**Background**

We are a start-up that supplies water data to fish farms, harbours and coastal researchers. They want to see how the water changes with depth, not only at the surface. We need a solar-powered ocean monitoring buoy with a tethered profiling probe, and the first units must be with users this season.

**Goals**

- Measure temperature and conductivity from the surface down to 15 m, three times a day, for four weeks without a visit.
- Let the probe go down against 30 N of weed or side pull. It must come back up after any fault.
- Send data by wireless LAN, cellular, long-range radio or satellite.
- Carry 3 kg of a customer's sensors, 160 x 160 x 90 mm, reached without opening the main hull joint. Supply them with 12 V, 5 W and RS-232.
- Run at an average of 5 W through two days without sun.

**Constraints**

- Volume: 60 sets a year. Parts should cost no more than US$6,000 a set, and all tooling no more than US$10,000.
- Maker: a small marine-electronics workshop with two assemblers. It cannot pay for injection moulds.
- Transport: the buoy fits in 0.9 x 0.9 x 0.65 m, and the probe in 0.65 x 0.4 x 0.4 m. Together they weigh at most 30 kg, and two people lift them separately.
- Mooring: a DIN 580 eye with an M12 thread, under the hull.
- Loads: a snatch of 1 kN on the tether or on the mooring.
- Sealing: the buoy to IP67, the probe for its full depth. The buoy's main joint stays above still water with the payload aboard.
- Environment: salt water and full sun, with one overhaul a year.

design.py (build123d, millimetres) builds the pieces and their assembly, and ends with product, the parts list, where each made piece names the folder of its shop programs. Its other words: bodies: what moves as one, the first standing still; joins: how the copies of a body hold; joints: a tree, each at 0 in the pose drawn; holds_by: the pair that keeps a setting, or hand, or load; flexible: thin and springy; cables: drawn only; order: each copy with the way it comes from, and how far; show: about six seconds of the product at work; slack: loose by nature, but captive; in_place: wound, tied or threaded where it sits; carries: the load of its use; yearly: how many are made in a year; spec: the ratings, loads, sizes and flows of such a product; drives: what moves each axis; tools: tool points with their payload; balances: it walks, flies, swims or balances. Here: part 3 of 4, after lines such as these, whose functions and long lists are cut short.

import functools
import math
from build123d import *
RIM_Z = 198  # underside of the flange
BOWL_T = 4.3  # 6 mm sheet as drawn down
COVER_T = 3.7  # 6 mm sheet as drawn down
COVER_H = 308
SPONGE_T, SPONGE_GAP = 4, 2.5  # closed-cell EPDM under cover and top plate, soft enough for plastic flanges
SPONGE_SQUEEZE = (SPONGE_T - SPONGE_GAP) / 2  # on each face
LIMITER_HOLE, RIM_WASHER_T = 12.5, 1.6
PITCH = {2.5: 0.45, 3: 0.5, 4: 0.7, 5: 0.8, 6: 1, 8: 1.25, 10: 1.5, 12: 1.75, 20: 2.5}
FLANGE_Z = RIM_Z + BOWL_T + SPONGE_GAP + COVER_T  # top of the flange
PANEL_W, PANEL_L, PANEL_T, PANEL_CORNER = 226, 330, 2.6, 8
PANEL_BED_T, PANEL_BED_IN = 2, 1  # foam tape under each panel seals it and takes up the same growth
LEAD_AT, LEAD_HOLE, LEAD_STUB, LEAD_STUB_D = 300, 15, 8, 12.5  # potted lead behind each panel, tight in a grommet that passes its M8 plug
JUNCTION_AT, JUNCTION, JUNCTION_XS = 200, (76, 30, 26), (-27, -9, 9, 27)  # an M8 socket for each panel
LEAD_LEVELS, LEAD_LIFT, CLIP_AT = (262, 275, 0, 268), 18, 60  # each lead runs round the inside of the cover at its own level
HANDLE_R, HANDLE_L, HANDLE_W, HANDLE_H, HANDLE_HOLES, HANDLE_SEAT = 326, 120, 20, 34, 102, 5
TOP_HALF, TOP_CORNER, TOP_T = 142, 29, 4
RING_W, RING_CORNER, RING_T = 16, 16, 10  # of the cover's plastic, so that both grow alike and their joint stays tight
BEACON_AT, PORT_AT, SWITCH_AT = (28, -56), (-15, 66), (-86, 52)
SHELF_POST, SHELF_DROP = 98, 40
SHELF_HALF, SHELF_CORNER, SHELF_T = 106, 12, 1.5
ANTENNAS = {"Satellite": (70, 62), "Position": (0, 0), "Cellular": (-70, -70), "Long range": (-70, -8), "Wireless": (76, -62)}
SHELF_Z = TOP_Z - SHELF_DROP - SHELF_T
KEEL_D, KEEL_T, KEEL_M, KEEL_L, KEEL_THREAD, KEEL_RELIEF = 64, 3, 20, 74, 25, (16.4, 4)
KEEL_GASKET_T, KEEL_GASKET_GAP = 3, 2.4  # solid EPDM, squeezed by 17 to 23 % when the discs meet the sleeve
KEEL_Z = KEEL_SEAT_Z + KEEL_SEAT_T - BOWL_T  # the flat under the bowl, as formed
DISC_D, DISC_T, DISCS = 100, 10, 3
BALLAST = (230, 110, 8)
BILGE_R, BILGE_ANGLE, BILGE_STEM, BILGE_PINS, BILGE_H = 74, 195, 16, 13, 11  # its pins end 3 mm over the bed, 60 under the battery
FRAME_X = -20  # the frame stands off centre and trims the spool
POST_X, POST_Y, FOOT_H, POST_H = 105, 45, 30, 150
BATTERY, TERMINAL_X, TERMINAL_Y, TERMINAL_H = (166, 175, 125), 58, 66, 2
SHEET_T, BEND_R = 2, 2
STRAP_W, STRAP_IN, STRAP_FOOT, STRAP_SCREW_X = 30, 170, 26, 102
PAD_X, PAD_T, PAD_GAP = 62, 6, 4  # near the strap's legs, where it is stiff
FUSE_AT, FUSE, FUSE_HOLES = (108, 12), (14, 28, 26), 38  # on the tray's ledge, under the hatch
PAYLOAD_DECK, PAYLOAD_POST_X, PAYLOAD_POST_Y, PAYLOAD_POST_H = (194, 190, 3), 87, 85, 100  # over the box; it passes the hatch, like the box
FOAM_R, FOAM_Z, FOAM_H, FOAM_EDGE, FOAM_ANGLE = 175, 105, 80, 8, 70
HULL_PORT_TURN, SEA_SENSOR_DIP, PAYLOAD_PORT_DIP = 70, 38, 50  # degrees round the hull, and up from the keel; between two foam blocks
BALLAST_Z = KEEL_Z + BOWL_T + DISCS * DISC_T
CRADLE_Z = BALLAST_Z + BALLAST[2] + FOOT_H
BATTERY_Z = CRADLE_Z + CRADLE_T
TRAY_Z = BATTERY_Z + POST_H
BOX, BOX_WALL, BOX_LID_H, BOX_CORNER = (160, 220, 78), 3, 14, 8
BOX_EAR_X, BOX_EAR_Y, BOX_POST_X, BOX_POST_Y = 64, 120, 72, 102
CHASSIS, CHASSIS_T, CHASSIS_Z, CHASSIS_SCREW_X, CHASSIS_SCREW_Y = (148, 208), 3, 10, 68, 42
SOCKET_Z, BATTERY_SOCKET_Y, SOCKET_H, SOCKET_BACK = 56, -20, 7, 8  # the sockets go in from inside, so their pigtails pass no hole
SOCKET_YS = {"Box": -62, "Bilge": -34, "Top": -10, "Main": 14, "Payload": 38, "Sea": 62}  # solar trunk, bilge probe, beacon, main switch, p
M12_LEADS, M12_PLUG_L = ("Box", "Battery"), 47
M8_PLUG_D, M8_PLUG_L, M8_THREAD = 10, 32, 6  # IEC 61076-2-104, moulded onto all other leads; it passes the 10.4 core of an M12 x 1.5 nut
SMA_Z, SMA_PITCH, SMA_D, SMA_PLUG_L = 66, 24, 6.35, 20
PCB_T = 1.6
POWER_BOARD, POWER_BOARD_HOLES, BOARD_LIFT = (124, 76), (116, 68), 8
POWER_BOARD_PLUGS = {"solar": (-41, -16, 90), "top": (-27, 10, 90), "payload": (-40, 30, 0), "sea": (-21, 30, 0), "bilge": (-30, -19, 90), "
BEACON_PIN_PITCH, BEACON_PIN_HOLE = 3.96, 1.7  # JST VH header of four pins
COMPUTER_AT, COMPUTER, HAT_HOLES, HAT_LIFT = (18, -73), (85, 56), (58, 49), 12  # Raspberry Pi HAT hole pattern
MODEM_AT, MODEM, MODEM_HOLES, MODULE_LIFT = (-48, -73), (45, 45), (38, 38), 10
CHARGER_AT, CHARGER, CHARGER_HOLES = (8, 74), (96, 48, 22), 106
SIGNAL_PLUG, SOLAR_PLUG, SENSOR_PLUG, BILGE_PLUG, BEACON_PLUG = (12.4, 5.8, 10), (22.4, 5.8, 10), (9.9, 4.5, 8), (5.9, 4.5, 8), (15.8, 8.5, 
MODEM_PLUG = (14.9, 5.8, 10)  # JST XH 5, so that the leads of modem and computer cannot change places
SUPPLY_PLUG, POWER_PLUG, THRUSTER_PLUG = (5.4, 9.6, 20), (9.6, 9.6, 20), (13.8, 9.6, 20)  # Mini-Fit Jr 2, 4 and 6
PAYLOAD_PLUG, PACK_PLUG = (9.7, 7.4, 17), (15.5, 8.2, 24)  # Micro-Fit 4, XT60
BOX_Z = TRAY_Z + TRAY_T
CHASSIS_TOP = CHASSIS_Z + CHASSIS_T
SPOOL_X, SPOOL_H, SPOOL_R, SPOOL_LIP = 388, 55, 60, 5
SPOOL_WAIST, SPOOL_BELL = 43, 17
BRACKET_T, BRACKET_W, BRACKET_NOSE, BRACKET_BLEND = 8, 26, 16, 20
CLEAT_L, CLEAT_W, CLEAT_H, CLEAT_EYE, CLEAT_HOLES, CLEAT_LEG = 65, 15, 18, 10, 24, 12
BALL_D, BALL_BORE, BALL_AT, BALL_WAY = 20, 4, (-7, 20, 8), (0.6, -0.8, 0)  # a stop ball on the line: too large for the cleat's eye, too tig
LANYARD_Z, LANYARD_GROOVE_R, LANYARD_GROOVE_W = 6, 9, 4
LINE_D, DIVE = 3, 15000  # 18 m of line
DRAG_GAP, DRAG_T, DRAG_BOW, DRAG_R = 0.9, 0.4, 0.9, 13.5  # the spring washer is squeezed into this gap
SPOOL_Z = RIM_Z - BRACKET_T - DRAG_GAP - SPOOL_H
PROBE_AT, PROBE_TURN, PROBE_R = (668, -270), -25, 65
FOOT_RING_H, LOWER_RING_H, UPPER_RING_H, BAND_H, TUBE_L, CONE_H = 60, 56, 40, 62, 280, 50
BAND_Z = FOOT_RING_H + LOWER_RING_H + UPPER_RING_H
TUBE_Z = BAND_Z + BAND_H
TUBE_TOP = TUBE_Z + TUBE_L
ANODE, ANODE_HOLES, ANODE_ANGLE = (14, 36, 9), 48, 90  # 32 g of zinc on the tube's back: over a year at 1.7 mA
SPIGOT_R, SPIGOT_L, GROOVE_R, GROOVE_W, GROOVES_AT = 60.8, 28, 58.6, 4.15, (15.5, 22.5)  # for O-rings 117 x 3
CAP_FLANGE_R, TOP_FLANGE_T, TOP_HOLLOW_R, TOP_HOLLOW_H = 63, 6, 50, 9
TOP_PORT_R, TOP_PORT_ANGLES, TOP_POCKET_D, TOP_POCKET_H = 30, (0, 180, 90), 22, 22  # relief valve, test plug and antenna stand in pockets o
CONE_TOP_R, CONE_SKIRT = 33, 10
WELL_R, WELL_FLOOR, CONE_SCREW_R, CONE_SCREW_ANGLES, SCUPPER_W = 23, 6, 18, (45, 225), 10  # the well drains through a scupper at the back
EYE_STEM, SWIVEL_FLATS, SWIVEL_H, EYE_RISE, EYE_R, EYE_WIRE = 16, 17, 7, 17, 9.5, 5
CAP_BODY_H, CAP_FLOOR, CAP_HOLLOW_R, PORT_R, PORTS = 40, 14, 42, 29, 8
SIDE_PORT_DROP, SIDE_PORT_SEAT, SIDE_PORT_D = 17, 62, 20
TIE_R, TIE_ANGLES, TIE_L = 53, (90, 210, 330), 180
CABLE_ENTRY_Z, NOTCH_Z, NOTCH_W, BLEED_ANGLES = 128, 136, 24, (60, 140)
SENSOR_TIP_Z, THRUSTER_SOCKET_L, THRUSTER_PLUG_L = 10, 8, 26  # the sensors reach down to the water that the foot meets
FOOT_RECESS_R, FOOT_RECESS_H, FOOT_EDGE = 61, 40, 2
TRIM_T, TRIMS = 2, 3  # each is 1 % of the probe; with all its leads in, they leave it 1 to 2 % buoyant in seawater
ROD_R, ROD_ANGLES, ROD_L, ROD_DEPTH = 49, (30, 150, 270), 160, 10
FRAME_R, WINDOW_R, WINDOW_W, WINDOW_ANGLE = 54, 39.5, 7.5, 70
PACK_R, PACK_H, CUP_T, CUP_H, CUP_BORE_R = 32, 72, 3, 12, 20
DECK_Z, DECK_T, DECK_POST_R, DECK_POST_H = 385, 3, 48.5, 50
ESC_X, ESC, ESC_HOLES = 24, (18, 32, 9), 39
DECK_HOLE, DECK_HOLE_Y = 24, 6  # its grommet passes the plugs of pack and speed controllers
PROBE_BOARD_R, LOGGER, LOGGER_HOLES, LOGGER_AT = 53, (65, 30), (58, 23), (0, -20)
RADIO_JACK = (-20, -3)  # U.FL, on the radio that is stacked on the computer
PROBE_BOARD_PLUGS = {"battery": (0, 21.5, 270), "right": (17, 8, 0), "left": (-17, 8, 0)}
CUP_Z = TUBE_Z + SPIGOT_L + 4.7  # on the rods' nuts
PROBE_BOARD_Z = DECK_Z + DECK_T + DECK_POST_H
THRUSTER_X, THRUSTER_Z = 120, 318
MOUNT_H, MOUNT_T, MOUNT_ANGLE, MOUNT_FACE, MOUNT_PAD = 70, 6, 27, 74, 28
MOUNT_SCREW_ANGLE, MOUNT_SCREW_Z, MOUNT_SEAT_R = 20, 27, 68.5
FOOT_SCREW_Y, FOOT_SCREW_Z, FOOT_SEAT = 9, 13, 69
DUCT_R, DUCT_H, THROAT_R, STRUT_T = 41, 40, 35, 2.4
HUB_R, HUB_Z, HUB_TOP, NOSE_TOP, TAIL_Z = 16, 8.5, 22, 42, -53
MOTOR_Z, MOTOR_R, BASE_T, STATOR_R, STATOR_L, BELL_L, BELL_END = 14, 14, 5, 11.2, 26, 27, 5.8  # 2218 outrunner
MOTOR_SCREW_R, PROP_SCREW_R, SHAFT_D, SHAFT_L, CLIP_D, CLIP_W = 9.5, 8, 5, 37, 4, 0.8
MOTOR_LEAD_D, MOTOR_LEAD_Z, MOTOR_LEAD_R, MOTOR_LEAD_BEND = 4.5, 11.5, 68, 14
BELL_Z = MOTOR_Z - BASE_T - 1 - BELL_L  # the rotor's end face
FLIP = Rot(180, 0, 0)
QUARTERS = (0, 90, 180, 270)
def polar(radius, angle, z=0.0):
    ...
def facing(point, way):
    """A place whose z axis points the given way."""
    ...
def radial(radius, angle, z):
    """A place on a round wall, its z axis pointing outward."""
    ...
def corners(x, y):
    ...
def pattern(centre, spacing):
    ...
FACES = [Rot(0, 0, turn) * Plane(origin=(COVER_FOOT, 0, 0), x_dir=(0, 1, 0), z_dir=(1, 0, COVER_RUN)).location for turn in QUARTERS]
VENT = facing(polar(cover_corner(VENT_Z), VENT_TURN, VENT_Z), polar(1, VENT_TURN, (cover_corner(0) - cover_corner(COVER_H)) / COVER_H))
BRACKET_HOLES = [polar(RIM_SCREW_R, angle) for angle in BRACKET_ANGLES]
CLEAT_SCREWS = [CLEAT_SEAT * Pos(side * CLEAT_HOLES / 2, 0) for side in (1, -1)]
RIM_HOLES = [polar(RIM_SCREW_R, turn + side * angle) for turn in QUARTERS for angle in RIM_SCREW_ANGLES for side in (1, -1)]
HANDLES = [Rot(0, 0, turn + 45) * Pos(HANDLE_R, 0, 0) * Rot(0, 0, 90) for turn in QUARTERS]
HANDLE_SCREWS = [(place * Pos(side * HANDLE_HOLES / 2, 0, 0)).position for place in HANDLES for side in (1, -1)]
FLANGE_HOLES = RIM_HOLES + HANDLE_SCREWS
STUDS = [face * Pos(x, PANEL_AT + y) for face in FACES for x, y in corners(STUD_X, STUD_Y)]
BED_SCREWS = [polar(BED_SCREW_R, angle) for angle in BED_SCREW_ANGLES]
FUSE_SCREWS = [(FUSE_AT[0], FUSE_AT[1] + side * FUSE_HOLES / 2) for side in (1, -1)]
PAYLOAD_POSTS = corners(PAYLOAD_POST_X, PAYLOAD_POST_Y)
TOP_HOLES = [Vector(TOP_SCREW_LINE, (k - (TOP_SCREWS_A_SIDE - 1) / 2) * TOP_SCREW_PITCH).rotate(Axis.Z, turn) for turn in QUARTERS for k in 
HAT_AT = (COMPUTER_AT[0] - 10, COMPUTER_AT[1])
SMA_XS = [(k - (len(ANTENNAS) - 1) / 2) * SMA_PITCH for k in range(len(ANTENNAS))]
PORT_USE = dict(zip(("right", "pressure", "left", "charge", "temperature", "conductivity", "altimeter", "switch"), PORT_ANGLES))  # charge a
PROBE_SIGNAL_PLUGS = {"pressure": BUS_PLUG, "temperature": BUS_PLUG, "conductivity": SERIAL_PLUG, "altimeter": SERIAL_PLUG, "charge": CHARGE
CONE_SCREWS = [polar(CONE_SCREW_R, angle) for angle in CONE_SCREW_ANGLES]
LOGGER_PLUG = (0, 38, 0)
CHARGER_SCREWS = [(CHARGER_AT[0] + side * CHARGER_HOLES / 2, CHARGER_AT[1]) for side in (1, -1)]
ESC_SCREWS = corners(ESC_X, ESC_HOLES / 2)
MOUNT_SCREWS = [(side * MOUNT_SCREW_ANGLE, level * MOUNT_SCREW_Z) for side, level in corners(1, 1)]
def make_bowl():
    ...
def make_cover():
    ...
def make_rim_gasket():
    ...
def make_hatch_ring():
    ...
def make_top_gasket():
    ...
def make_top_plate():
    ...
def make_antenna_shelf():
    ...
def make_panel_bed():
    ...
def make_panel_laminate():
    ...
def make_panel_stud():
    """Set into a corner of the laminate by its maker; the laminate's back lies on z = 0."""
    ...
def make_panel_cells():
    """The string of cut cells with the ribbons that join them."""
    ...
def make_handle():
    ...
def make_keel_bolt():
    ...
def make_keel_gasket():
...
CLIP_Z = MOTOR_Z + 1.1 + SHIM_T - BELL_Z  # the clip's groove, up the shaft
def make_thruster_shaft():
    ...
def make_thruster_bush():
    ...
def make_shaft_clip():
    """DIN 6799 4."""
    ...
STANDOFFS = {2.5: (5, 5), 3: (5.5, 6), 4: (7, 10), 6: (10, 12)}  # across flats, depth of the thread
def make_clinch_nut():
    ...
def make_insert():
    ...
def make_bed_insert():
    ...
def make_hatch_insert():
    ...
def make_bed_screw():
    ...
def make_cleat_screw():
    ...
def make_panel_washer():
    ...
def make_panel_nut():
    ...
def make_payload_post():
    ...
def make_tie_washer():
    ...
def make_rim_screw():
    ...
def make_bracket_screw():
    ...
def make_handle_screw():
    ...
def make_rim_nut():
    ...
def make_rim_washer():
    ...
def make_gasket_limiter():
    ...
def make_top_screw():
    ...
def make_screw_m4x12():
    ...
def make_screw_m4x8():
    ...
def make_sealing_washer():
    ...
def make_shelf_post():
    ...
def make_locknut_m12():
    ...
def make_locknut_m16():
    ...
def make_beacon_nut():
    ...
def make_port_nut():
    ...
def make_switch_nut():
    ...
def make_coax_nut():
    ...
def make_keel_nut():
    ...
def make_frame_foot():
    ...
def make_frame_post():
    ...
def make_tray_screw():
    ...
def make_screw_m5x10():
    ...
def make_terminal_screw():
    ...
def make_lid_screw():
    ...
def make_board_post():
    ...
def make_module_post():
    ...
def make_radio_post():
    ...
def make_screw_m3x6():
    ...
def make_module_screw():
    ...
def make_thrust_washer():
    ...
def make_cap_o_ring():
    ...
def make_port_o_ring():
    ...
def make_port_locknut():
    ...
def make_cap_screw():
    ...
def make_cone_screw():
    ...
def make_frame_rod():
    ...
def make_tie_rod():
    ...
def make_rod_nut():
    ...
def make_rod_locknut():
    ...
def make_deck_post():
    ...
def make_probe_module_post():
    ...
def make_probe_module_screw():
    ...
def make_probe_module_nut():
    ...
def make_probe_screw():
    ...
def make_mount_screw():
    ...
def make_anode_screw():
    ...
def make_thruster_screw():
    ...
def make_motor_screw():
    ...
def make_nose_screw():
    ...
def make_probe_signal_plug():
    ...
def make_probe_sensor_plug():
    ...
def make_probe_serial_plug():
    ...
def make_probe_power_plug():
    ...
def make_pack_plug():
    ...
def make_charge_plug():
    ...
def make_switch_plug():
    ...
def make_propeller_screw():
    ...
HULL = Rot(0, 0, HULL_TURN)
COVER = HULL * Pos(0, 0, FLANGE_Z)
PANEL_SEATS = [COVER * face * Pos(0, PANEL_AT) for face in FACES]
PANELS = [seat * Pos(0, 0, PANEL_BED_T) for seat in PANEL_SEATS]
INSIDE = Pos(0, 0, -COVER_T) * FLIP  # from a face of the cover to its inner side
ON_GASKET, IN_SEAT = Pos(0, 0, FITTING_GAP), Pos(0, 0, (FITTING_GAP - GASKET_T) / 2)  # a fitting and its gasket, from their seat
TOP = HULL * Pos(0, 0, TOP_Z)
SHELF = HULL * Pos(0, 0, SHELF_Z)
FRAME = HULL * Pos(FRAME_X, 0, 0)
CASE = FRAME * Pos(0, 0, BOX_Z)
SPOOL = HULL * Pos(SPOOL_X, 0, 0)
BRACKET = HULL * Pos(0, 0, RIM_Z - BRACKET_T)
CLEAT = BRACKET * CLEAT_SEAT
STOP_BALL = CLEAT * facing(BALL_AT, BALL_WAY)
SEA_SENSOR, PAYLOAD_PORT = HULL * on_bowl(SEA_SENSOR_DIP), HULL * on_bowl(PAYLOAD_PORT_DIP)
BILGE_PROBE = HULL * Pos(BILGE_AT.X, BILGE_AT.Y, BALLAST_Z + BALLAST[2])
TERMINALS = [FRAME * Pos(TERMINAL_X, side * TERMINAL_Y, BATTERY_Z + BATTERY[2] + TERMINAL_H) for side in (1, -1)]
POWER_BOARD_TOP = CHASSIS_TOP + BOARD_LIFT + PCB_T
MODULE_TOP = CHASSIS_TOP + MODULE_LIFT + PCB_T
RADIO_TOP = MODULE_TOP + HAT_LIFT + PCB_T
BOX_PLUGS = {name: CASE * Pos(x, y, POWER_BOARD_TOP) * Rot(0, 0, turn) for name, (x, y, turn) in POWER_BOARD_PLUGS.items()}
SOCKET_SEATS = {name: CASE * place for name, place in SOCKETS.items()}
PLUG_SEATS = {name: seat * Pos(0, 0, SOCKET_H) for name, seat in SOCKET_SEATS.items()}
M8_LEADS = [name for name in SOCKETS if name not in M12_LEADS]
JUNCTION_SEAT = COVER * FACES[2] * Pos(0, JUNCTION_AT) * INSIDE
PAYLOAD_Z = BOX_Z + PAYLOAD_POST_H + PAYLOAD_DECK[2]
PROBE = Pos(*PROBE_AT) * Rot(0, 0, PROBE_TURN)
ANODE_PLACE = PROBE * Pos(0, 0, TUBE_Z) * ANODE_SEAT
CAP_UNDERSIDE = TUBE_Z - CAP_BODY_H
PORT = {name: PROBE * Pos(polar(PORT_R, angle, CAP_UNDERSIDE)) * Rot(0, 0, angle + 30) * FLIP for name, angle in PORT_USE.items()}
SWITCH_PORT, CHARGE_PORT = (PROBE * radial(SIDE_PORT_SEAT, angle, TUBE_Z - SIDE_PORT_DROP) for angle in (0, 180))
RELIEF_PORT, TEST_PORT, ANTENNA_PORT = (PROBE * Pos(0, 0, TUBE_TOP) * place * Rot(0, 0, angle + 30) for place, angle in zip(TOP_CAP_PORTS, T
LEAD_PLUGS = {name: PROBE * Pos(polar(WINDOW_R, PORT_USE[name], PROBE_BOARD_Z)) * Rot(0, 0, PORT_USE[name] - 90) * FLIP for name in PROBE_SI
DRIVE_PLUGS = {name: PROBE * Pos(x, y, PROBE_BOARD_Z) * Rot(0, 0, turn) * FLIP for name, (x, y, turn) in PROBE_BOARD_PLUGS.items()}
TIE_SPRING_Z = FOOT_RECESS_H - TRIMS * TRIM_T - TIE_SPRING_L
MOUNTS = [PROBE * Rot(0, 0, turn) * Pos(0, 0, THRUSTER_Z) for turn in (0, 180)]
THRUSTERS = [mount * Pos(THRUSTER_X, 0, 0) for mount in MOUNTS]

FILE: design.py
CUP_TOP = CUP_Z + 2 * CUP_T + PACK_H
LOGGER_Z = PROBE_BOARD_Z + PCB_T + MODULE_LIFT
PROBE_RADIO_Z = LOGGER_Z + PCB_T + MODULE_LIFT
RODS = [polar(ROD_R, angle) for angle in ROD_ANGLES]
TIES = [polar(TIE_R, angle) for angle in TIE_ANGLES]
DECK_POSTS = [polar(DECK_POST_R, angle) for angle in TIE_ANGLES]
PLAIN_HOLES = [hole for hole in RIM_HOLES if hole not in BRACKET_HOLES]
STRAP_SCREWS = [(side * STRAP_SCREW_X, 0) for side in (1, -1)]
CLIPS = [COVER * FACES[face] * Pos(side * CLIP_AT, LEAD_LEVELS[lead]) * INSIDE for lead, face, side in ((0, 0, 1), (0, 1, -1), (0, 1, 1), (1, 1, 0.5), (3, 3, -1))]
SWIVEL = PROBE * Pos(0, 0, TUBE_TOP + TOP_FLANGE_T)


def spots(place, points, z, turn=Location()):
    """A place at each of the points, at the height z."""
    return [place * Pos(*tuple(point)[:2], z) * turn for point in points]


def behind(place, wall):
    """The place of the nut behind a fitting's wall."""
    return place * Pos(0, 0, -wall) * FLIP


def each(piece, *places):
    return [place * piece for group in places for place in group]


UNDER_RIM = spots(HULL, PLAIN_HOLES + HANDLE_SCREWS, RIM_Z, FLIP) + spots(HULL, BRACKET_HOLES, RIM_Z - BRACKET_T, FLIP)

if __name__ == "__main__":
    assembly = Compound(children=[
        HULL * make_bowl(),  # Bowl-1
        HULL * make_keel_bolt(),  # Keel bolt-1
        HULL * Pos(0, 0, KEEL_T + (KEEL_GASKET_GAP - KEEL_GASKET_T) / 2) * make_keel_gasket(),  # Keel gasket-1
        *each(make_ballast_disc(), [HULL * Pos(0, 0, KEEL_Z + BOWL_T + k * DISC_T) for k in range(DISCS)]),  # Ballast disc
        FRAME * Pos(0, 0, BALLAST_Z) * make_ballast_plate(),  # Ballast plate-1
        HULL * make_keel_bed(),  # Keel bed-1
        *each(make_bed_insert(), spots(HULL, BED_SCREWS, BALLAST_Z)),  # Bed insert
        *each(make_bed_screw(), spots(HULL, BED_SCREWS, BALLAST_Z + BALLAST[2])),  # Bed screw
        HULL * Pos(0, 0, BALLAST_Z + BALLAST[2]) * make_keel_nut(),  # Keel nut-1
        BILGE_PROBE * make_bilge_probe(),  # Bilge probe-1
        *each(make_reserve_foam(), [HULL * Rot(0, 0, HULL_PORT_TURN - 45 + turn) * Pos(0, 0, FOAM_Z + FOAM_H) for turn in QUARTERS]),  # Reserve foam
        SEA_SENSOR * ON_GASKET * make_sea_sensor(),  # Sea sensor-1
        PAYLOAD_PORT * ON_GASKET * make_payload_connector(),  # Payload connector-1
        PAYLOAD_PORT * IN_SEAT * make_connector_gasket(),  # Connector gasket-1
        SEA_SENSOR * IN_SEAT * make_fitting_gasket(),  # Fitting gasket-1
        *each(make_frame_foot(), spots(FRAME, corners(POST_X, POST_Y), CRADLE_Z - FOOT_H)),  # Frame foot
        FRAME * Pos(0, 0, CRADLE_Z) * make_battery_cradle(),  # Battery cradle-1
        *each(make_frame_post(), spots(FRAME, corners(POST_X, POST_Y), BATTERY_Z)),  # Frame post
        FRAME * Pos(0, 0, BATTERY_Z) * make_battery(),  # Battery-1
        *each(make_battery_pad(), spots(FRAME, ((PAD_X, 0), (-PAD_X, 0)), BATTERY_Z + BATTERY[2] + (PAD_GAP - PAD_T) / 2)),  # Battery pad
        FRAME * Pos(0, 0, BATTERY_Z) * make_battery_strap(),  # Battery strap-1
        *each(make_ring_terminal(), TERMINALS),  # Ring terminal
        *each(make_terminal_screw(), [place * Pos(0, 0, 1) for place in TERMINALS]),  # Terminal screw
        FRAME * Pos(0, 0, TRAY_Z) * make_equipment_tray(),  # Equipment tray-1
        FRAME * Pos(*FUSE_AT, BOX_Z) * make_fuse_holder(),  # Fuse holder-1
        *each(make_payload_post(), spots(FRAME, PAYLOAD_POSTS, BOX_Z)),  # Payload post
        FRAME * Pos(0, 0, BOX_Z + PAYLOAD_POST_H) * make_payload_deck(),  # Payload deck-1
        *each(make_tray_screw(), spots(FRAME, corners(POST_X, POST_Y), BOX_Z), spots(FRAME, PAYLOAD_POSTS, TRAY_Z, FLIP), spots(FRAME, PAYLOAD_POSTS, PAYLOAD_Z)),  # Tray screw
        *each(make_clinch_nut(), spots(FRAME, STRAP_SCREWS, CRADLE_Z, FLIP), spots(FRAME, corners(BOX_EAR_X, BOX_EAR_Y), TRAY_Z, FLIP)),  # Clinch nut
        *each(make_screw_m5x10(), spots(FRAME, STRAP_SCREWS, BATTERY_Z + SHEET_T), spots(CASE, corners(BOX_EAR_X, BOX_EAR_Y), BOX_WALL)),  # Screw M5x10
        CASE * make_electronics_box(),  # Electronics box-1
        CASE * Pos(0, 0, BOX[2] + BOX_LID_H) * FLIP * make_box_lid(),  # Box lid-1
        *each(make_lid_screw(), spots(CASE, corners(BOX_POST_X, BOX_POST_Y), BOX[2] + BOX_LID_H - 6)),  # Lid screw

        CASE * Pos(0, 0, CHASSIS_Z) * make_chassis_plate(),  # Chassis plate-1
        *each(make_board_post(), spots(CASE, pattern((0, 0), POWER_BOARD_HOLES), CHASSIS_TOP)),  # Board post
        CASE * Pos(0, 0, POWER_BOARD_TOP - PCB_T) * make_power_board(),  # Power board-1
        BOX_PLUGS["solar"] * make_solar_plug(),  # Solar plug-1
        BOX_PLUGS["modem"] * make_modem_plug(),  # Modem plug-1
        BOX_PLUGS["computer"] * make_signal_plug(),  # Signal plug-1
        BOX_PLUGS["top"] * make_beacon_plug(),  # Beacon plug-1
        BOX_PLUGS["payload"] * make_payload_lead_plug(),  # Payload lead plug-1
        BOX_PLUGS["sea"] * make_sensor_plug(),  # Sensor plug-1
        BOX_PLUGS["bilge"] * make_bilge_lead_plug(),  # Bilge lead plug-1
        BOX_PLUGS["battery"] * make_supply_plug(),  # Supply plug-1
        BOX_PLUGS["charger"] * make_power_plug(),  # Power plug-1
        CASE * Pos(*CHARGER_AT, CHASSIS_TOP) * make_solar_charger(),  # Solar charger-1
        *each(make_screw_m3x6(), spots(CASE, pattern((0, 0), POWER_BOARD_HOLES), POWER_BOARD_TOP), spots(CASE, CHARGER_SCREWS, CHASSIS_TOP + 2), spots(FRAME, FUSE_SCREWS, BOX_Z + 2)),  # Screw M3x6
        *each(make_module_post(), spots(CASE, CHASSIS_TAPS[2.5], CHASSIS_TOP)),  # Module post
        CASE * Pos(*COMPUTER_AT, MODULE_TOP - PCB_T) * make_computer(),  # Computer-1
        *each(make_radio_post(), spots(CASE, pattern(HAT_AT, HAT_HOLES), MODULE_TOP)),  # Radio post
        CASE * Pos(*HAT_AT, RADIO_TOP - PCB_T) * make_radio_board(),  # Radio board-1
        CASE * Pos(*MODEM_AT, MODULE_TOP - PCB_T) * make_satellite_modem(),  # Satellite modem-1
        *each(make_module_screw(), spots(CASE, pattern(HAT_AT, HAT_HOLES), RADIO_TOP), spots(CASE, pattern(MODEM_AT, MODEM_HOLES), MODULE_TOP)),  # Module screw
        behind(SOCKET_SEATS["Box"], BOX_WALL) * make_box_socket(),  # Box socket-1
        behind(SOCKET_SEATS["Bilge"], BOX_WALL) * make_lead_socket(),  # Bilge socket-1
        behind(SOCKET_SEATS["Top"], BOX_WALL) * make_lead_socket(),  # Top socket-1
        behind(SOCKET_SEATS["Main"], BOX_WALL) * make_lead_socket(),  # Main socket-1
        behind(SOCKET_SEATS["Payload"], BOX_WALL) * make_lead_socket(),  # Payload socket-1
        behind(SOCKET_SEATS["Sea"], BOX_WALL) * make_lead_socket(),  # Sea socket-1
        behind(SOCKET_SEATS["Battery"], BOX_WALL) * make_box_socket(),  # Battery socket-1
        PLUG_SEATS["Box"] * make_box_plug(),  # Box plug-1
        PLUG_SEATS["Bilge"] * make_lead_plug(),  # Bilge plug-1
        PLUG_SEATS["Top"] * make_lead_plug(),  # Top plug-1
        PLUG_SEATS["Main"] * make_lead_plug(),  # Main plug-1
        PLUG_SEATS["Payload"] * make_lead_plug(),  # Payload plug-1
        PLUG_SEATS["Sea"] * make_lead_plug(),  # Sea plug-1
        PLUG_SEATS["Battery"] * make_box_plug(),  # Battery plug-1
        *each(make_locknut_m16(), [SOCKET_SEATS[name] for name in M12_LEADS], [behind(PAYLOAD_PORT, BOWL_T + 0.15)]),  # Locknut M16
        *each(make_coax_jack(), [behind(CASE * place, BOX_WALL) for place in SMA_JACKS]),  # Coax jack
        *each(make_coax_nut(), [CASE * place for place in SMA_JACKS]),  # Coax nut
        *each(make_coax_plug(), [CASE * place * Pos(0, 0, 6) for place in SMA_JACKS]),  # Coax plug
        *each(make_desiccant_pack(), [CASE * Pos(0, 60, BOX[2] + BOX_LID_H - BOX_WALL) * FLIP, PANEL_SEATS[1] * INSIDE]),  # Desiccant pack
        HULL * Pos(0, 0, RIM_Z + BOWL_T - SPONGE_SQUEEZE) * make_rim_gasket(),  # Rim gasket-1
        *each(make_gasket_limiter(), spots(HULL, FLANGE_HOLES, RIM_Z + BOWL_T), spots(TOP, TOP_HOLES, -SPONGE_GAP)),  # Gasket limiter
        COVER * make_cover(),  # Cover-1
        *each(make_panel_grommet(), [COVER * face * Pos(0, LEAD_AT, -COVER_T) for face in FACES]),  # Panel grommet
        *each(make_panel_bed(), PANEL_SEATS),  # Panel bed
        *each(make_panel_laminate(), PANELS),  # Panel laminate
        *each(make_panel_cells(), [place * Pos(0, 0, PANEL_T) for place in PANELS]),  # Panel cells
        *each(make_panel_stud(), [COVER * stud * Pos(0, 0, PANEL_BED_T) for stud in STUDS]),  # Panel stud
        *each(make_panel_washer(), [COVER * stud * INSIDE for stud in STUDS]),  # Panel washer
        *each(make_panel_nut(), [COVER * stud * INSIDE * Pos(0, 0, 1) for stud in STUDS]),  # Panel nut
        JUNCTION_SEAT * make_harness_junction(),  # Harness junction-1
        *each(make_lead_plug(), [JUNCTION_SEAT * place for place in JUNCTION_SOCKETS]),  # Panel plug
        *each(make_cable_clip(), CLIPS),  # Cable clip
        behind(COVER * VENT, COVER_T + 0.27) * make_vent(),  # Vent-1
        *each(make_handle(), [COVER * place for place in HANDLES]),  # Handle
        *each(make_handle_screw(), spots(COVER, HANDLE_SCREWS, HANDLE_SEAT)),  # Handle screw
        *each(make_rim_screw(), spots(COVER, PLAIN_HOLES, 0)),  # Rim screw
        *each(make_bracket_screw(), spots(COVER, BRACKET_HOLES, 0)),  # Bracket screw
        *each(make_rim_washer(), UNDER_RIM),  # Rim washer
        *each(make_rim_nut(), [place * Pos(0, 0, RIM_WASHER_T) for place in UNDER_RIM]),  # Rim nut
        COVER * Pos(0, 0, COVER_H - COVER_T - RING_T) * make_hatch_ring(),  # Hatch ring-1
        *each(make_hatch_insert(), spots(COVER, TOP_HOLES, COVER_H - COVER_T)),  # Hatch insert
        TOP * Pos(0, 0, SPONGE_SQUEEZE - SPONGE_T) * make_top_gasket(),  # Top gasket-1
        TOP * make_top_plate(),  # Top plate-1
        *each(make_top_screw(), spots(TOP, TOP_HOLES, TOP_T)),  # Top screw
        TOP * Pos(*BEACON_AT, TOP_T) * make_beacon(),  # Beacon-1
        TOP * Pos(*BEACON_AT, TOP_T + 2) * make_beacon_dome(),  # Beacon dome-1
        TOP * Pos(*BEACON_AT) * FLIP * make_beacon_nut(),  # Beacon nut-1
        TOP * Pos(*PORT_AT, TOP_T) * make_port_plug(),  # Port plug-1
        TOP * Pos(*PORT_AT) * FLIP * make_port_nut(),  # Port nut-1
        TOP * Pos(*SWITCH_AT, TOP_T) * make_main_switch(),  # Main switch-1
        TOP * Pos(*SWITCH_AT) * FLIP * make_switch_nut(),  # Switch nut-1
        *each(make_shelf_post(), spots(TOP, corners(SHELF_POST, SHELF_POST), -SHELF_DROP)),  # Shelf post
        *each(make_sealing_washer(), spots(TOP, corners(SHELF_POST, SHELF_POST), TOP_T)),  # Sealing washer
        *each(make_screw_m4x12(), spots(TOP, corners(SHELF_POST, SHELF_POST), TOP_T + 1)),  # Screw M4x12
        SHELF * make_antenna_shelf(),  # Antenna shelf-1
        *each(make_screw_m4x8(), spots(SHELF, corners(SHELF_POST, SHELF_POST), 0, FLIP), spots(CASE, corners(CHASSIS_SCREW_X, CHASSIS_SCREW_Y), CHASSIS_TOP)),  # Screw M4x8
        *each(make_grommet(), spots(SHELF, (BEACON_AT, SWITCH_AT), 0)),  # Grommet
        SHELF * Pos(*ANTENNAS["Satellite"], SHELF_T) * make_antenna(),  # Satellite antenna-1
        SHELF * Pos(*ANTENNAS["Position"], SHELF_T) * make_antenna(),  # Position antenna-1
        SHELF * Pos(*ANTENNAS["Cellular"], SHELF_T) * make_antenna(),  # Cellular antenna-1
        SHELF * Pos(*ANTENNAS["Long range"], SHELF_T) * make_antenna(),  # Long range antenna-1
        SHELF * Pos(*ANTENNAS["Wireless"], SHELF_T) * make_antenna(),  # Wireless antenna-1
        *each(make_locknut_m12(), spots(SHELF, ANTENNAS.values(), 0, FLIP), [behind(SEA_SENSOR, BOWL_T + 0.12), behind(BILGE_PROBE, BALLAST[2])], [SOCKET_SEATS[name] for name in M8_LEADS]),  # Locknut M12
        BRACKET * make_spool_bracket(),  # Spool bracket-1
        CLEAT * make_cleat(),  # Cleat-1
        *each(make_cleat_screw(), [BRACKET * place * Pos(0, 0, CLEAT_H) for place in CLEAT_SCREWS]),  # Cleat screw
        STOP_BALL * make_stop_ball(),  # Stop ball-1
        SPOOL * Pos(0, 0, RIM_Z - BRACKET_T) * make_spool_pin(),  # Spool pin-1
        SPOOL * Pos(0, 0, RIM_Z) * make_spool_post(),  # Spool post-1
        SPOOL * Pos(0, 0, SPOOL_Z + SPOOL_H + (DRAG_GAP - DRAG_BOW - DRAG_T) / 2) * make_drag_washer(),  # Drag washer-1
        SPOOL * Pos(0, 0, SPOOL_Z) * make_spool(),  # Spool-1
        SPOOL * Pos(0, 0, SPOOL_Z + SPOOL_BELL) * make_line_coil(),  # Line coil-1
        PROBE * Pos(0, 0, TUBE_Z) * make_probe_tube(),  # Probe tube-1
        ANODE_PLACE * make_anode(),  # Anode-1
        *each(make_anode_screw(), spots(ANODE_PLACE, [(0, side * ANODE_HOLES / 2) for side in (1, -1)], 2)),  # Anode screw
        PROBE * Pos(0, 0, TUBE_TOP) * make_top_cap(),  # Top cap-1
        PROBE * Pos(0, 0, TUBE_Z) * make_lower_cap(),  # Lower cap-1
        *each(make_cap_o_ring(), [PROBE * Pos(0, 0, end + way * z) for end, way in ((TUBE_Z, 1), (TUBE_TOP, -1)) for z in GROOVES_AT]),  # Cap O-ring
        *each(make_cap_screw(), [PROBE * radial(PROBE_R, angle, TUBE_Z + z) for angle, z in TUBE_HOLES]),  # Cap screw
        *each(make_cone_screw(), spots(PROBE, CONE_SCREWS, TUBE_TOP + TOP_FLANGE_T + WELL_FLOOR)),  # Cone screw
        PROBE * Pos(0, 0, TUBE_TOP) * make_top_cone(),  # Top cone-1
        SWIVEL * make_swivel_stud(),  # Swivel stud-1
        SWIVEL * Pos(0, 0, SWIVEL_H) * make_swivel_eye(),  # Swivel eye-1
        SWIVEL * Pos(0, 0, SWIVEL_H) * make_swivel_bush(),  # Swivel bush-1
        *each(make_thruster_socket(), (PORT["right"], PORT["left"])),  # Thruster socket
        *each(make_thruster_plug(), [PORT[side] * Pos(0, 0, 7) for side in ("right", "left")]),  # Thruster plug
        PORT["pressure"] * make_pressure_sensor(),  # Pressure sensor-1
        PORT["temperature"] * make_temperature_sensor(),  # Temperature sensor-1
        PORT["conductivity"] * make_conductivity_cell(),  # Conductivity cell-1
        PORT["altimeter"] * make_altimeter(),  # Altimeter-1
        TEST_PORT * make_test_plug(),  # Test plug-1
        RELIEF_PORT * make_relief_valve(),  # Relief valve-1
        ANTENNA_PORT * make_probe_antenna(),  # Probe antenna-1
        *each(make_blank_plug(), (PORT["charge"], PORT["switch"])),  # Blank plug
        *each(make_port_locknut(), [behind(place, CAP_FLOOR) for place in PORT.values()]),  # Port locknut
        SWITCH_PORT * make_probe_switch(),  # Probe switch-1
        SWITCH_PORT * Pos(0, 0, 13.1) * make_switch_knob(),  # Switch knob-1
        CHARGE_PORT * make_charge_connector(),  # Charge connector-1
        *each(make_port_o_ring(), [place * Pos(0, 0, 0.6) for place in (*PORT.values(), SWITCH_PORT, CHARGE_PORT, RELIEF_PORT, TEST_PORT, ANTENNA_PORT)]),  # Port O-ring
        *each(make_frame_rod(), spots(PROBE, RODS, TUBE_Z + SPIGOT_L - ROD_DEPTH, FLIP)),  # Frame rod
        *each(make_rod_nut(), *[spots(PROBE, RODS, z) for z in (TUBE_Z + SPIGOT_L, DECK_Z - 4.7)]),  # Rod nut
        *each(make_battery_cup(), (PROBE * Pos(0, 0, CUP_Z), PROBE * Pos(0, 0, CUP_TOP) * Rot(0, 180, 0))),  # Battery cup
        PROBE * Pos(0, 0, CUP_Z + CUP_T) * make_probe_battery(),  # Probe battery-1
        PROBE * Pos(0, 0, DECK_Z) * make_probe_deck(),  # Probe deck-1
        PROBE * Pos(0, DECK_HOLE_Y, DECK_Z) * make_deck_grommet(),  # Deck grommet-1
        *each(make_speed_controller(), spots(PROBE, ((ESC_X, 0), (-ESC_X, 0)), DECK_Z, FLIP)),  # Speed controller
        *each(make_deck_post(), spots(PROBE, DECK_POSTS, DECK_Z + DECK_T)),  # Deck post
        PROBE * Pos(0, 0, PROBE_BOARD_Z) * make_probe_board(),  # Probe board-1
        *each(make_probe_screw(), spots(PROBE, ESC_SCREWS, DECK_Z - 2, FLIP), spots(PROBE, DECK_POSTS, PROBE_BOARD_Z + PCB_T)),  # Probe screw
        DRIVE_PLUGS["battery"] * make_pack_plug(),  # Pack plug-1
        *each(make_probe_power_plug(), (DRIVE_PLUGS["right"], DRIVE_PLUGS["left"])),  # Probe power plug
        *each(make_probe_sensor_plug(), (LEAD_PLUGS["pressure"], LEAD_PLUGS["temperature"])),  # Probe sensor plug
        *each(make_probe_serial_plug(), (LEAD_PLUGS["conductivity"], LEAD_PLUGS["altimeter"])),  # Probe serial plug
        PROBE * Pos(*LOGGER_PLUG[:2], PROBE_BOARD_Z + PCB_T) * Rot(0, 0, LOGGER_PLUG[2]) * make_probe_signal_plug(),  # Probe signal plug-1
        LEAD_PLUGS["charge"] * make_charge_plug(),  # Charge plug-1
        LEAD_PLUGS["switch"] * make_switch_plug(),  # Switch plug-1
        *each(make_probe_module_post(), *[spots(PROBE, pattern(LOGGER_AT, LOGGER_HOLES), z + PCB_T) for z in (PROBE_BOARD_Z, LOGGER_Z)]),  # Probe module post
        *each(make_probe_module_nut(), spots(PROBE, pattern(LOGGER_AT, LOGGER_HOLES), PROBE_BOARD_Z, FLIP)),  # Probe module nut
        PROBE * Pos(*LOGGER_AT, LOGGER_Z) * make_probe_computer(),  # Probe computer-1
        PROBE * Pos(*LOGGER_AT, PROBE_RADIO_Z) * make_probe_radio(),  # Probe radio-1
        *each(make_probe_module_screw(), spots(PROBE, pattern(LOGGER_AT, LOGGER_HOLES), PROBE_RADIO_Z + PCB_T)),  # Probe module screw
        PROBE * Pos(0, 0, BAND_Z) * make_band(),  # Band-1
        PROBE * Pos(0, 0, BAND_Z - UPPER_RING_H) * make_upper_ring(),  # Upper ring-1
        PROBE * Pos(0, 0, FOOT_RING_H) * make_lower_ring(),  # Lower ring-1
        PROBE * make_foot_ring(),  # Foot ring-1
        *each(make_trim_weight(), [PROBE * Pos(0, 0, FOOT_RECESS_H - (k + 1) * TRIM_T) for k in range(TRIMS)]),  # Trim weight
        *each(make_tie_rod(), spots(PROBE, TIES, CAP_UNDERSIDE + ROD_DEPTH)),  # Tie rod
        *each(make_tie_spring(), spots(PROBE, TIES, TIE_SPRING_Z)),  # Tie spring
        *each(make_tie_washer(), spots(PROBE, TIES, TIE_SPRING_Z, FLIP)),  # Tie washer
        *each(make_rod_locknut(), spots(PROBE, RODS, CUP_TOP), spots(PROBE, RODS, DECK_Z + DECK_T), spots(PROBE, TIES, TIE_SPRING_Z - 1, FLIP)),  # Rod locknut
        *each(make_thruster_mount(), MOUNTS),  # Thruster mount
        *each(make_mount_screw(), [mount * radial(MOUNT_SEAT_R, angle, z) for mount in MOUNTS for angle, z in MOUNT_SCREWS]),  # Mount screw
        *each(make_duct(), THRUSTERS),  # Duct
        *each(make_duct_guard(), [place * Pos(0, 0, -DUCT_H / 2) for place in THRUSTERS]),  # Duct guard
        *each(make_insert(), [mount * facing((MOUNT_FACE, y, z), (-1, 0, 0)) for mount in MOUNTS for y, z in corners(FOOT_SCREW_Y, FOOT_SCREW_Z)]),  # Insert
        *each(make_thruster_screw(), [mount * facing((FOOT_SEAT, y, z), (-1, 0, 0)) for mount in MOUNTS for y, z in corners(FOOT_SCREW_Y, FOOT_SCREW_Z)]),  # Thruster screw
        *each(make_thruster_stator(), [place * Pos(0, 0, MOTOR_Z) for place in THRUSTERS]),  # Thruster stator
        *each(make_thruster_bush(), [place * end for place in THRUSTERS for end in (Pos(0, 0, MOTOR_Z), Pos(0, 0, MOTOR_Z - STATOR_L) * FLIP)]),  # Thruster bush
        *each(make_thruster_rotor(), [place * Pos(0, 0, BELL_Z) for place in THRUSTERS]),  # Thruster rotor
        *each(make_thruster_shaft(), [place * Pos(0, 0, BELL_Z) for place in THRUSTERS]),  # Thruster shaft
        *each(make_thrust_washer(), [place * Pos(0, 0, MOTOR_Z + 1.05) for place in THRUSTERS]),  # Thrust washer
        *each(make_shaft_clip(), [place * Pos(0, 0, BELL_Z + CLIP_Z + 0.05) for place in THRUSTERS]),  # Shaft clip
        *each(make_motor_screw(), [place * Pos(polar(MOTOR_SCREW_R, turn, HUB_TOP - 4)) for place in THRUSTERS for turn in (45, 225)]),  # Motor screw
        *each(make_nose_cone(), [place * Pos(0, 0, HUB_TOP) for place in THRUSTERS]),  # Nose cone
        *each(make_nose_screw(), [place * Pos(polar(MOTOR_SCREW_R, turn, HUB_TOP + 4)) for place in THRUSTERS for turn in (135, 315)]),  # Nose screw
        THRUSTERS[0] * make_right_propeller(),  # Right propeller-1
        THRUSTERS[1] * make_left_propeller(),  # Left propeller-1
        *each(make_propeller_screw(), [place * Pos(side * PROP_SCREW_R, 0, BELL_Z - 5) * FLIP for place in THRUSTERS for side in (1, -1)]),  # Propeller screw
    ])


# ==== Cables


def point(place, *local):
    return tuple((place * Pos(*local)).position)


def way(place, *local):
    """A direction of a place, in the product's frame."""
    return tuple((place * Pos(*local)).position - place.position)


def cable(diameter, finish, body, points, bend=None):
    """A cable along straight runs between the points, with a bend of four diameters' radius at each corner."""
    points, through = [Vector(p) for p in points], []
    for a, b, c in zip(points, points[1:], points[2:]):
        before, after = (b - a).normalized(), (c - b).normalized()
        reach = (bend or 4 * diameter) * math.tan(math.radians(before.get_angle(after)) / 2)
        through += [(b - before * reach, before), (b + after * reach, after)]
    through = [(points[0], (points[1] - points[0]).normalized()), *through, (points[-1], (points[-1] - points[-2]).normalized())]
    return {"d": diameter, "finish": finish, "through": [[body, tuple(p), tuple(d)] for p, d in through]}


def along(place, *points):
    return [point(place, *p) for p in points]


def panel_lead(face, u):
    """From behind a panel round the inside of the cover to its plug on the junction."""
    depth, level, onward = -COVER_T - LEAD_LIFT, LEAD_LEVELS[face], 1 if face < 2 else -1
    run = along(COVER * FACES[face], (0, LEAD_AT, -LEAD_STUB), (0, LEAD_AT, depth))
    if face != 2:
        run += along(COVER * FACES[face], (0, level, depth))
        for k in range(face, 2, onward):
            run += along(COVER * FACES[k], (onward * 100, level, depth)) + along(COVER * FACES[k + onward], (-onward * 100, level, depth))
        run += along(COVER * FACES[2], (u, level, depth))
    return cable(3, "black rubber", "buoy", run + along(COVER * FACES[2], (u, JUNCTION_AT + JUNCTION[1] / 2 + M8_PLUG_L, depth)))


def plug_tail(name, side=0):
    """The last straight into a plug on the box; side is for the battery's two wires, which share theirs."""
    end = PLUG_SEATS[name] * Pos(0, 0, M12_PLUG_L if name in M12_LEADS else M8_PLUG_L)
    return [tuple(Vector(point(end, 0, 0, reach)) + Vector(way(HULL, 0, side, 0))) for reach in (30, 0)]


def antenna_lead(k, centre):
    """About a metre long: the slack lies on a foam block, so that the top or the whole cover can be set aside."""
    x, low, far, near = FRAME_X + SMA_XS[k], SHELF_Z - 22 - 3 * k, -280 + 5 * k, -172 - 4 * k
    loop = (x, -140, low), (x, far, SLACK_Z), (95 - 2 * k, far, SLACK_Z), (195 - 12 * k, near, SLACK_Z), (x, near, SLACK_Z), (x, near, BOX_Z + SMA_Z)
    return cable(2.8, "black rubber", "buoy", along(HULL, (*centre, SHELF_Z + SHELF_T - 10), (*centre, low), *loop) + along(CASE * SMA_JACKS[k], (0, 0, 6 + SMA_PLUG_L)))


def top_lead(name, centre, stem_end, side):
    """From beacon or main switch through the shelf, with the same slack, to its own plug."""
    lane, low, y = 2 * side, SHELF_Z - 18, SOCKET_YS[name]
    loop = (-20 - lane, 140, low), (-20 - lane, 270 - lane, SLACK_Z), (-140 + lane, 235 - lane, SLACK_Z), (-205 + lane, 100, PLUG_Z + 35), (-205 + lane, y, PLUG_Z + 35)
    return cable(3, "black rubber", "buoy", along(TOP, (*centre, TOP_T - stem_end)) + along(HULL, (*centre, low), *loop) + plug_tail(name))


def board_spot(name, plug):
    return (*POWER_BOARD_PLUGS[name][:2], POWER_BOARD_TOP + plug[2])


def pigtail(socket, name, plug, diameter=3, pins=0):
    """From a socket in the box's wall to its plug on the power board; pins is for two pigtails that share a plug."""
    (x, y, z), back = board_spot(name, plug), -BOX_WALL - SOCKET_BACK
    return cable(diameter, "grey plastic", "buoy", along(SOCKET_SEATS[socket], (0, 0, back), (0, 0, back - 12)) + along(CASE, (x, y + pins, SOCKET_Z), (x, y + pins, z)), 12)


def jumper(diameter, body, place, start, end, height):
    return cable(diameter, "grey plastic", body, along(place, start, (*start[:2], height), (*end[:2], height), end))


def battery_lead(finish, *stretches):
    return cable(3.4, finish, "buoy", [p for stretch in stretches for p in stretch], 12)

def motor_lead(k, angle):
    """From the stator through strut and mount, down the back of the tube and through the ring's notch to its plug."""
    outside = along(MOUNTS[k], (THRUSTER_X - MOTOR_R, 0, MOTOR_LEAD_Z), (MOTOR_LEAD_R, 0, MOTOR_LEAD_Z), (MOTOR_LEAD_R, 0, -MOUNT_H / 2 - 6))
    drop = THRUSTER_Z - MOUNT_H / 2 - 18
    rest = [polar(MOTOR_LEAD_R + 1.5, 180 * k + (angle - 180 * k) * share, drop + (TUBE_Z + 10 - drop) * (0.15 + 0.85 * share)) for share in (0.25, 0.5, 0.75, 1)]
    rest += [polar(MOTOR_LEAD_R, angle, BAND_Z + 22), polar(PROBE_R + 18, angle, BAND_Z - 5), polar(PROBE_R + 18, angle, CABLE_ENTRY_Z)]
    rest += [polar(PORT_R, angle, CABLE_ENTRY_Z), polar(PORT_R, angle, CAP_UNDERSIDE - 7 - THRUSTER_PLUG_L)]
    return cable(MOTOR_LEAD_D, "black rubber", "probe", outside + along(PROBE, *rest), MOTOR_LEAD_BEND + 1)


def socket_lead(side, angle):
    """The three cores of a thruster's socket, past the battery to the bullet sockets of its speed controller."""
    rise = polar(PORT_R, angle, CAP_UNDERSIDE + 20), polar(PORT_R, angle, TUBE_Z - 12), polar(WINDOW_R - 0.3, angle, TUBE_Z + 22), polar(WINDOW_R - 0.3, angle, CUP_TOP + 8)
    return cable(MOTOR_LEAD_D, "black rubber", "probe", along(PROBE, *rise, (side * ESC_X, 9, DECK_Z - ESC[2] - 14), (side * ESC_X, 9, DECK_Z - ESC[2])), MOTOR_LEAD_BEND + 1)


def deck_lead(name, plug, lane, *start):
    """From under the deck through its grommet to a plug on the board."""
    at, end = PROBE_BOARD_PLUGS[name][:2], PROBE_BOARD_Z - plug[2]
    return cable(5, "red plastic", "probe", along(PROBE, *start, (*lane, DECK_Z + DECK_T + 6), (*at, end - 7), (*at, end)), 15)


def controller_lead(name, side):
    corner, lane, low = (side * (ESC_X + 6), -13), (side * 4.5, DECK_HOLE_Y - 2.5), DECK_Z - ESC[2] - 17
    return deck_lead(name, THRUSTER_PLUG, lane, (*corner, DECK_Z - ESC[2]), (*corner, low), (*lane, low))


def sensor_lead(name, plug):
    angle, side = PORT_USE[name], {"switch": 1, "charge": -1}.get(name)
    start = [(side * r, 0, TUBE_Z - SIDE_PORT_DROP) for r in (CAP_HOLLOW_R, 16)] if side else [polar(PORT_R, angle, z) for z in (CAP_UNDERSIDE + 20, TUBE_Z - 8)]
    return cable(2.5, "grey plastic", "probe", along(PROBE, *start, polar(WINDOW_R, angle, TUBE_Z + 22), polar(WINDOW_R, angle, PROBE_BOARD_Z - plug[2])))


def aerial_lead():
    """From the antenna round the top cap's hollow to the radio: slack enough to plug it in with the cap off."""
    jack, level = (LOGGER_AT[0] + RADIO_JACK[0], LOGGER_AT[1] + RADIO_JACK[1]), PROBE_RADIO_Z + 12
    loop = [polar(TOP_PORT_R, TOP_PORT_ANGLES[-1], level), *[polar(TOP_HOLLOW_R - 5, angle, level) for angle in (45, 0, -45, -90, -115)], (*jack, level)]
    return cable(1.2, "grey plastic", "probe", along(ANTENNA_PORT, (0, 0, -20)) + along(PROBE, *loop, (*jack, PROBE_RADIO_Z + PCB_T + 2.5)))


def line(*through):
    return {"d": LINE_D, "finish": "white plastic", "through": [list(p) for p in through]}


def on_cleat(at, heading):
    return "buoy", point(CLEAT, *at), way(CLEAT, *heading)


EYE_TOP = point(SWIVEL, 0, 0, SWIVEL_H + EYE_RISE + EYE_R + EYE_WIRE / 2)
COIL_OUT = point(SPOOL, *polar(SPOOL_WAIST, 42, SPOOL_Z + SPOOL_H - SPOOL_LIP - LINE_D))  # where the line leaves the coil
LOOP_KNOT = (0, -17, 15)  # a butterfly knot at the length that the site needs, at the cleat
LOOP_HALF = [(LOOP_KNOT, (0.3, 1, -0.8)), ((4.3, -2, 7), (0, 1, -0.15)), ((12, 7.8, 4.5), (1, 0, -0.1)), ((19.8, 0, 3), (0, -1, 0)), ((12, -7.8, 2.5), (-1, 0, 0))]
BELAY = LOOP_HALF + [((-x, y, z), (u, -v, -w)) for (x, y, z), (u, v, w) in reversed(LOOP_HALF)]  # its loop goes through the eye and back over both horns, so nothing hangs on friction
LINE_OUT = point(CLEAT, *LOOP_KNOT)
PLUG_Z = BOX_Z + SOCKET_Z
SLACK_Z = FOAM_Z + FOAM_H + 4
FUSE_LEADS = [(FUSE_AT[0] + FUSE[0] / 2, FUSE_AT[1] + side * 6, BOX_Z + 10) for side in (1, -1)]
COAX_ENDS = ((*MODEM_AT, MODULE_TOP + 8), (HAT_AT[0] - 22, HAT_AT[1], RADIO_TOP + 3), (HAT_AT[0] - 6, HAT_AT[1], RADIO_TOP + 3), (HAT_AT[0] + 16, HAT_AT[1] + 8, RADIO_TOP + 3), (COMPUTER_AT[0] + 30, COMPUTER_AT[1] - 13, MODULE_TOP + 2))

# Buoy rails
#   Solar, 18 V and 0.7 A a panel: panel lead and M8 plug, junction, trunk and M12 plug, one blocking diode each on the power board, solar charger.
#   Battery, 12.8 V 30 Ah with its protection: 7.5 A fuse on the tray, M12 power plug, power board. The main switch (main lead) drives the board's high-side switch.
#   Beacon, 12.8 V 0.1 A (top lead): a 0.5 A resettable fuse of its own and a transistor of the supervisor.
#   Payload, 12.5 V 0.5 A (payload lead): a 0.75 A resettable fuse of its own, ahead of the board's 3 A fuse; a switch of the supervisor, who reads the rail; a diode against back-feed.
#   The payload's data pins are RS-232, behind a resistor and a clamp each and a transceiver: they bear a lasting short to 14.6 V.
#   5 V, 3 A from the board's converter: computer with its radio board (switched, a jumper on four pins), and satellite modem (unswitched, a jumper on five).
#   3.3 V, 0.2 A: supervisor with its watchdog, transceiver, the box's humidity sensor, sea sensor (sea lead, two wires for supply and two for data), bilge probe (bilge lead). Five coaxial leads reach the antennas.
# Probe rails
#   Battery, 14.4 V 6 Ah, 25 A with its protection, on an XT60: a 15 A fuse and a high-side switch for each thruster, which need both the rotary switch and the supervisor to close.
#   Each thruster, 9 A rated and 12 A peak: two 9 A pins a pole, 30 A speed controller, three cores through a bulkhead socket and its plug. No brake, no encoder.
#   3.3 V, 0.1 A, on with the rotary switch: supervisor, inertial unit, pressure and temperature sensors (a lead each).
#   5 V, 1.5 A, on only while the supervisor is awake: probe computer with its radio, conductivity cell, altimeter.
#   Asleep the probe draws 0.2 mA, and a profile with its upload takes 0.7 Wh: a charge gives 100 profiles, a month at three a day.
#   The charge connector reaches the battery through a diode and a fuse.
#   The line carries no current: the probe floats with its thrusters off and unloads by LoRa, through the antenna in its crown, to the buoy's long range antenna.
#   At 16 m that link has some 80 dB to spare, enough for several centimetres of wash; a packet that a wave swallows is sent again.
CABLES = [
    line(on_cleat(LOOP_KNOT, (0, 0.4, 1)), ("buoy", (338, -128, 132), (0.1, -0.5, -1)), ("buoy", (354, -170, 118), (0.6, -0.8, 0.4)), ("probe", point(PROBE, -THRUSTER_X - 16, -45, THRUSTER_Z + 56), (0.5, 0, 0.87)), ("probe", point(PROBE, -CONE_TOP_R - 2, 0, TUBE_TOP + CONE_H + 1), way(PROBE, 1, 0.2, 0.8)), ("swivel", EYE_TOP)),  # tether
    line(("buoy", COIL_OUT, way(HULL, *polar(1, 132))), on_cleat((-45, 36, 8), (1, 0, 0)), *[("stop ball", point(STOP_BALL, 0, 0, side * BALL_D / 2), way(STOP_BALL, 0, 0, 1)) for side in (-1, 1)],
         on_cleat((0, 0, 7), (0, -1, 0)), on_cleat(LOOP_KNOT, (0, -1, 1))),  # the same line from the coil through ball and eye; if no loop is tied, a stopper knot 16 m from the probe ends its run at the ball
    line(*[on_cleat(*turn) for turn in BELAY]),  # the loop
    line(("buoy", (61.5, -326, FLANGE_Z + 6), (1, 0.1, 0)), ("buoy", (125, -308, FLANGE_Z + 5), (1, 0, 0)), ("buoy", (150, -319, FLANGE_Z + 1), (0.2, -0.7, -0.6)), ("buoy", (155, -323, 165), (0.1, 0, -1)), ("buoy", (165, -320, 92), (0.15, 0, -1))),  # tag line on the front handle
    line(("buoy", (328, -61.5, FLANGE_Z + 8), (0.3, -1, 0)), ("buoy", (345, -130, FLANGE_Z + 2), (-0.1, -1, -0.15)), ("buoy", point(SPOOL, 0, LANYARD_GROOVE_R, RIM_Z + LANYARD_Z), way(HULL, 0.3, -1, 0))),  # lanyard from the right handle to the post
    *[panel_lead(face, u) for face, u in enumerate(JUNCTION_XS)],
    cable(6, "black rubber", "buoy", along(COVER * FACES[2], (0, JUNCTION_AT - JUNCTION[1] / 2, -COVER_T - LEAD_LIFT), (0, 125, -COVER_T - LEAD_LIFT))
          + along(HULL, (-205, -115, 310), (-150, -205, 260), (-150, -205, SLACK_Z), (-270, -80, SLACK_Z), (-270, 10, SLACK_Z), (-225, SOCKET_YS["Box"], PLUG_Z)) + plug_tail("Box")[1:], 22),  # solar trunk with its service loop
    top_lead("Top", BEACON_AT, 14, 1), top_lead("Main", SWITCH_AT, 22, -1),
    cable(4, "black rubber", "buoy", along(PAYLOAD_PORT * ON_GASKET, (0, 0, -24), (0, 0, -50)) + along(HULL, (60, 200, 195), (-150, 185, 195), (-205, SOCKET_YS["Payload"], 225), (-205, SOCKET_YS["Payload"], PLUG_Z)) + plug_tail("Payload")[1:]),  # payload
    cable(4, "black rubber", "buoy", along(SEA_SENSOR * ON_GASKET, (0, 0, -24), (0, 0, -45)) + along(HULL, (50, 160, 195), (-125, 160, 195), (-169, SOCKET_YS["Sea"], 215)) + plug_tail("Sea")),  # sea sensor
    cable(3, "black rubber", "buoy", along(BILGE_PROBE, (0, 0, BILGE_H), (0, 0, BILGE_H + 13), (-88, 0, BILGE_H + 13)) + plug_tail("Bilge")),  # bilge probe, under the cradle and up beside it
    *[antenna_lead(k, centre) for k, centre in enumerate(ANTENNAS.values())],
    *[cable(1.2, "grey plastic", "buoy", along(CASE * SMA_JACKS[k], (0, 0, -BOX_WALL - 6), (0, 0, -BOX_WALL - 14)) + along(CASE, (*end[:2], SMA_Z), end)) for k, end in enumerate(COAX_ENDS)],
    pigtail("Box", "solar", SOLAR_PLUG), pigtail("Bilge", "bilge", BILGE_PLUG), pigtail("Top", "top", BEACON_PLUG, pins=-BEACON_PIN_PITCH), pigtail("Main", "top", BEACON_PLUG, pins=BEACON_PIN_PITCH),
    pigtail("Payload", "payload", PAYLOAD_PLUG), pigtail("Sea", "sea", SENSOR_PLUG), pigtail("Battery", "battery", SUPPLY_PLUG, 4),
    jumper(3, "buoy", CASE, board_spot("modem", MODEM_PLUG), (MODEM_AT[0], MODEM_AT[1] + 12, MODULE_TOP + 8), 52),
    jumper(3, "buoy", CASE, board_spot("computer", SIGNAL_PLUG), (HAT_AT[0] - 18, HAT_AT[1] + 24.5, RADIO_TOP + 6), 60),
    jumper(4, "buoy", CASE, board_spot("charger", POWER_PLUG), (*CHARGER_AT, CHASSIS_TOP + CHARGER[2]), 62),
    battery_lead("red plastic", along(TERMINALS[0], (24, 0, 3.5), (80, 0, 3.5)), along(FRAME, (TERMINAL_X + 80, *FUSE_LEADS[0][1:]), FUSE_LEADS[0])),
    battery_lead("red plastic", along(FRAME, FUSE_LEADS[1], (TERMINAL_X + 106, *FUSE_LEADS[1][1:])), plug_tail("Battery", 1.8)),
    battery_lead("black plastic", along(TERMINALS[1], (24, 0, 3.5), (106, 0, 3.5)), plug_tail("Battery", -1.8)),
    motor_lead(0, PORT_USE["right"]), motor_lead(1, PORT_USE["left"]), socket_lead(1, PORT_USE["right"]), socket_lead(-1, PORT_USE["left"]),
    *[sensor_lead(name, plug) for name, plug in PROBE_SIGNAL_PLUGS.items()],
    deck_lead("battery", PACK_PLUG, (0, DECK_HOLE_Y + 4.5), (0, DECK_HOLE_Y + 4.5, CUP_TOP - CUP_T)), controller_lead("right", 1), controller_lead("left", -1),
    jumper(2.5, "probe", PROBE, (*LOGGER_PLUG[:2], PROBE_BOARD_Z + PCB_T + SIGNAL_PLUG[2]), (LOGGER_AT[0] - 20, LOGGER_AT[1] + 11.5, PROBE_RADIO_Z + PCB_T + 2.5), PROBE_RADIO_Z + 14.5),
    aerial_lead(),
]


# ==== Product


def made(folder, material, finish, **more):
    return {"folder": folder, "material": material, "finish": finish, **more}


# Screws, posts and rods without a lock nut go in with thread locker, and with isolating paste in wet aluminium
def stock(name, finish="stainless steel", material="stainless steel 316"):
    return {"bought": name, "finish": finish, "material": material}


# A unit of several materials is given that of its case
def unit(name, finish, material, grams, *threads):
    return {"bought": name, "finish": finish, "material": material, "grams": grams, **({"threads": list(threads)} if threads else {})}


def thread(male, size, start, end, at=(0, 0), pitch=None):
    return {"male": male, "d": size, "pitch": pitch or PITCH[size], "from": [*at, start], "to": [*at, end]}


def stem(size, length, pitch=1.5):
    return thread(True, size, 0, -length, pitch=pitch)


def locknut(name, size, height, grams, pitch=1.5, finish="nickel", material="brass"):
    return unit(name, finish, material, grams, thread(False, size, 0, height, pitch=pitch))


def post(size, length, stud, grams, material="brass"):
    depth = STANDOFFS[size][1]
    lower = thread(True, size, 0, -stud) if stud else thread(False, size, 0, depth)
    return unit(f"hexagon standoff M{size} x {length}" + f" + {stud}" * bool(stud) + f", {material}", material, material, grams, thread(False, size, length, length - depth), lower)
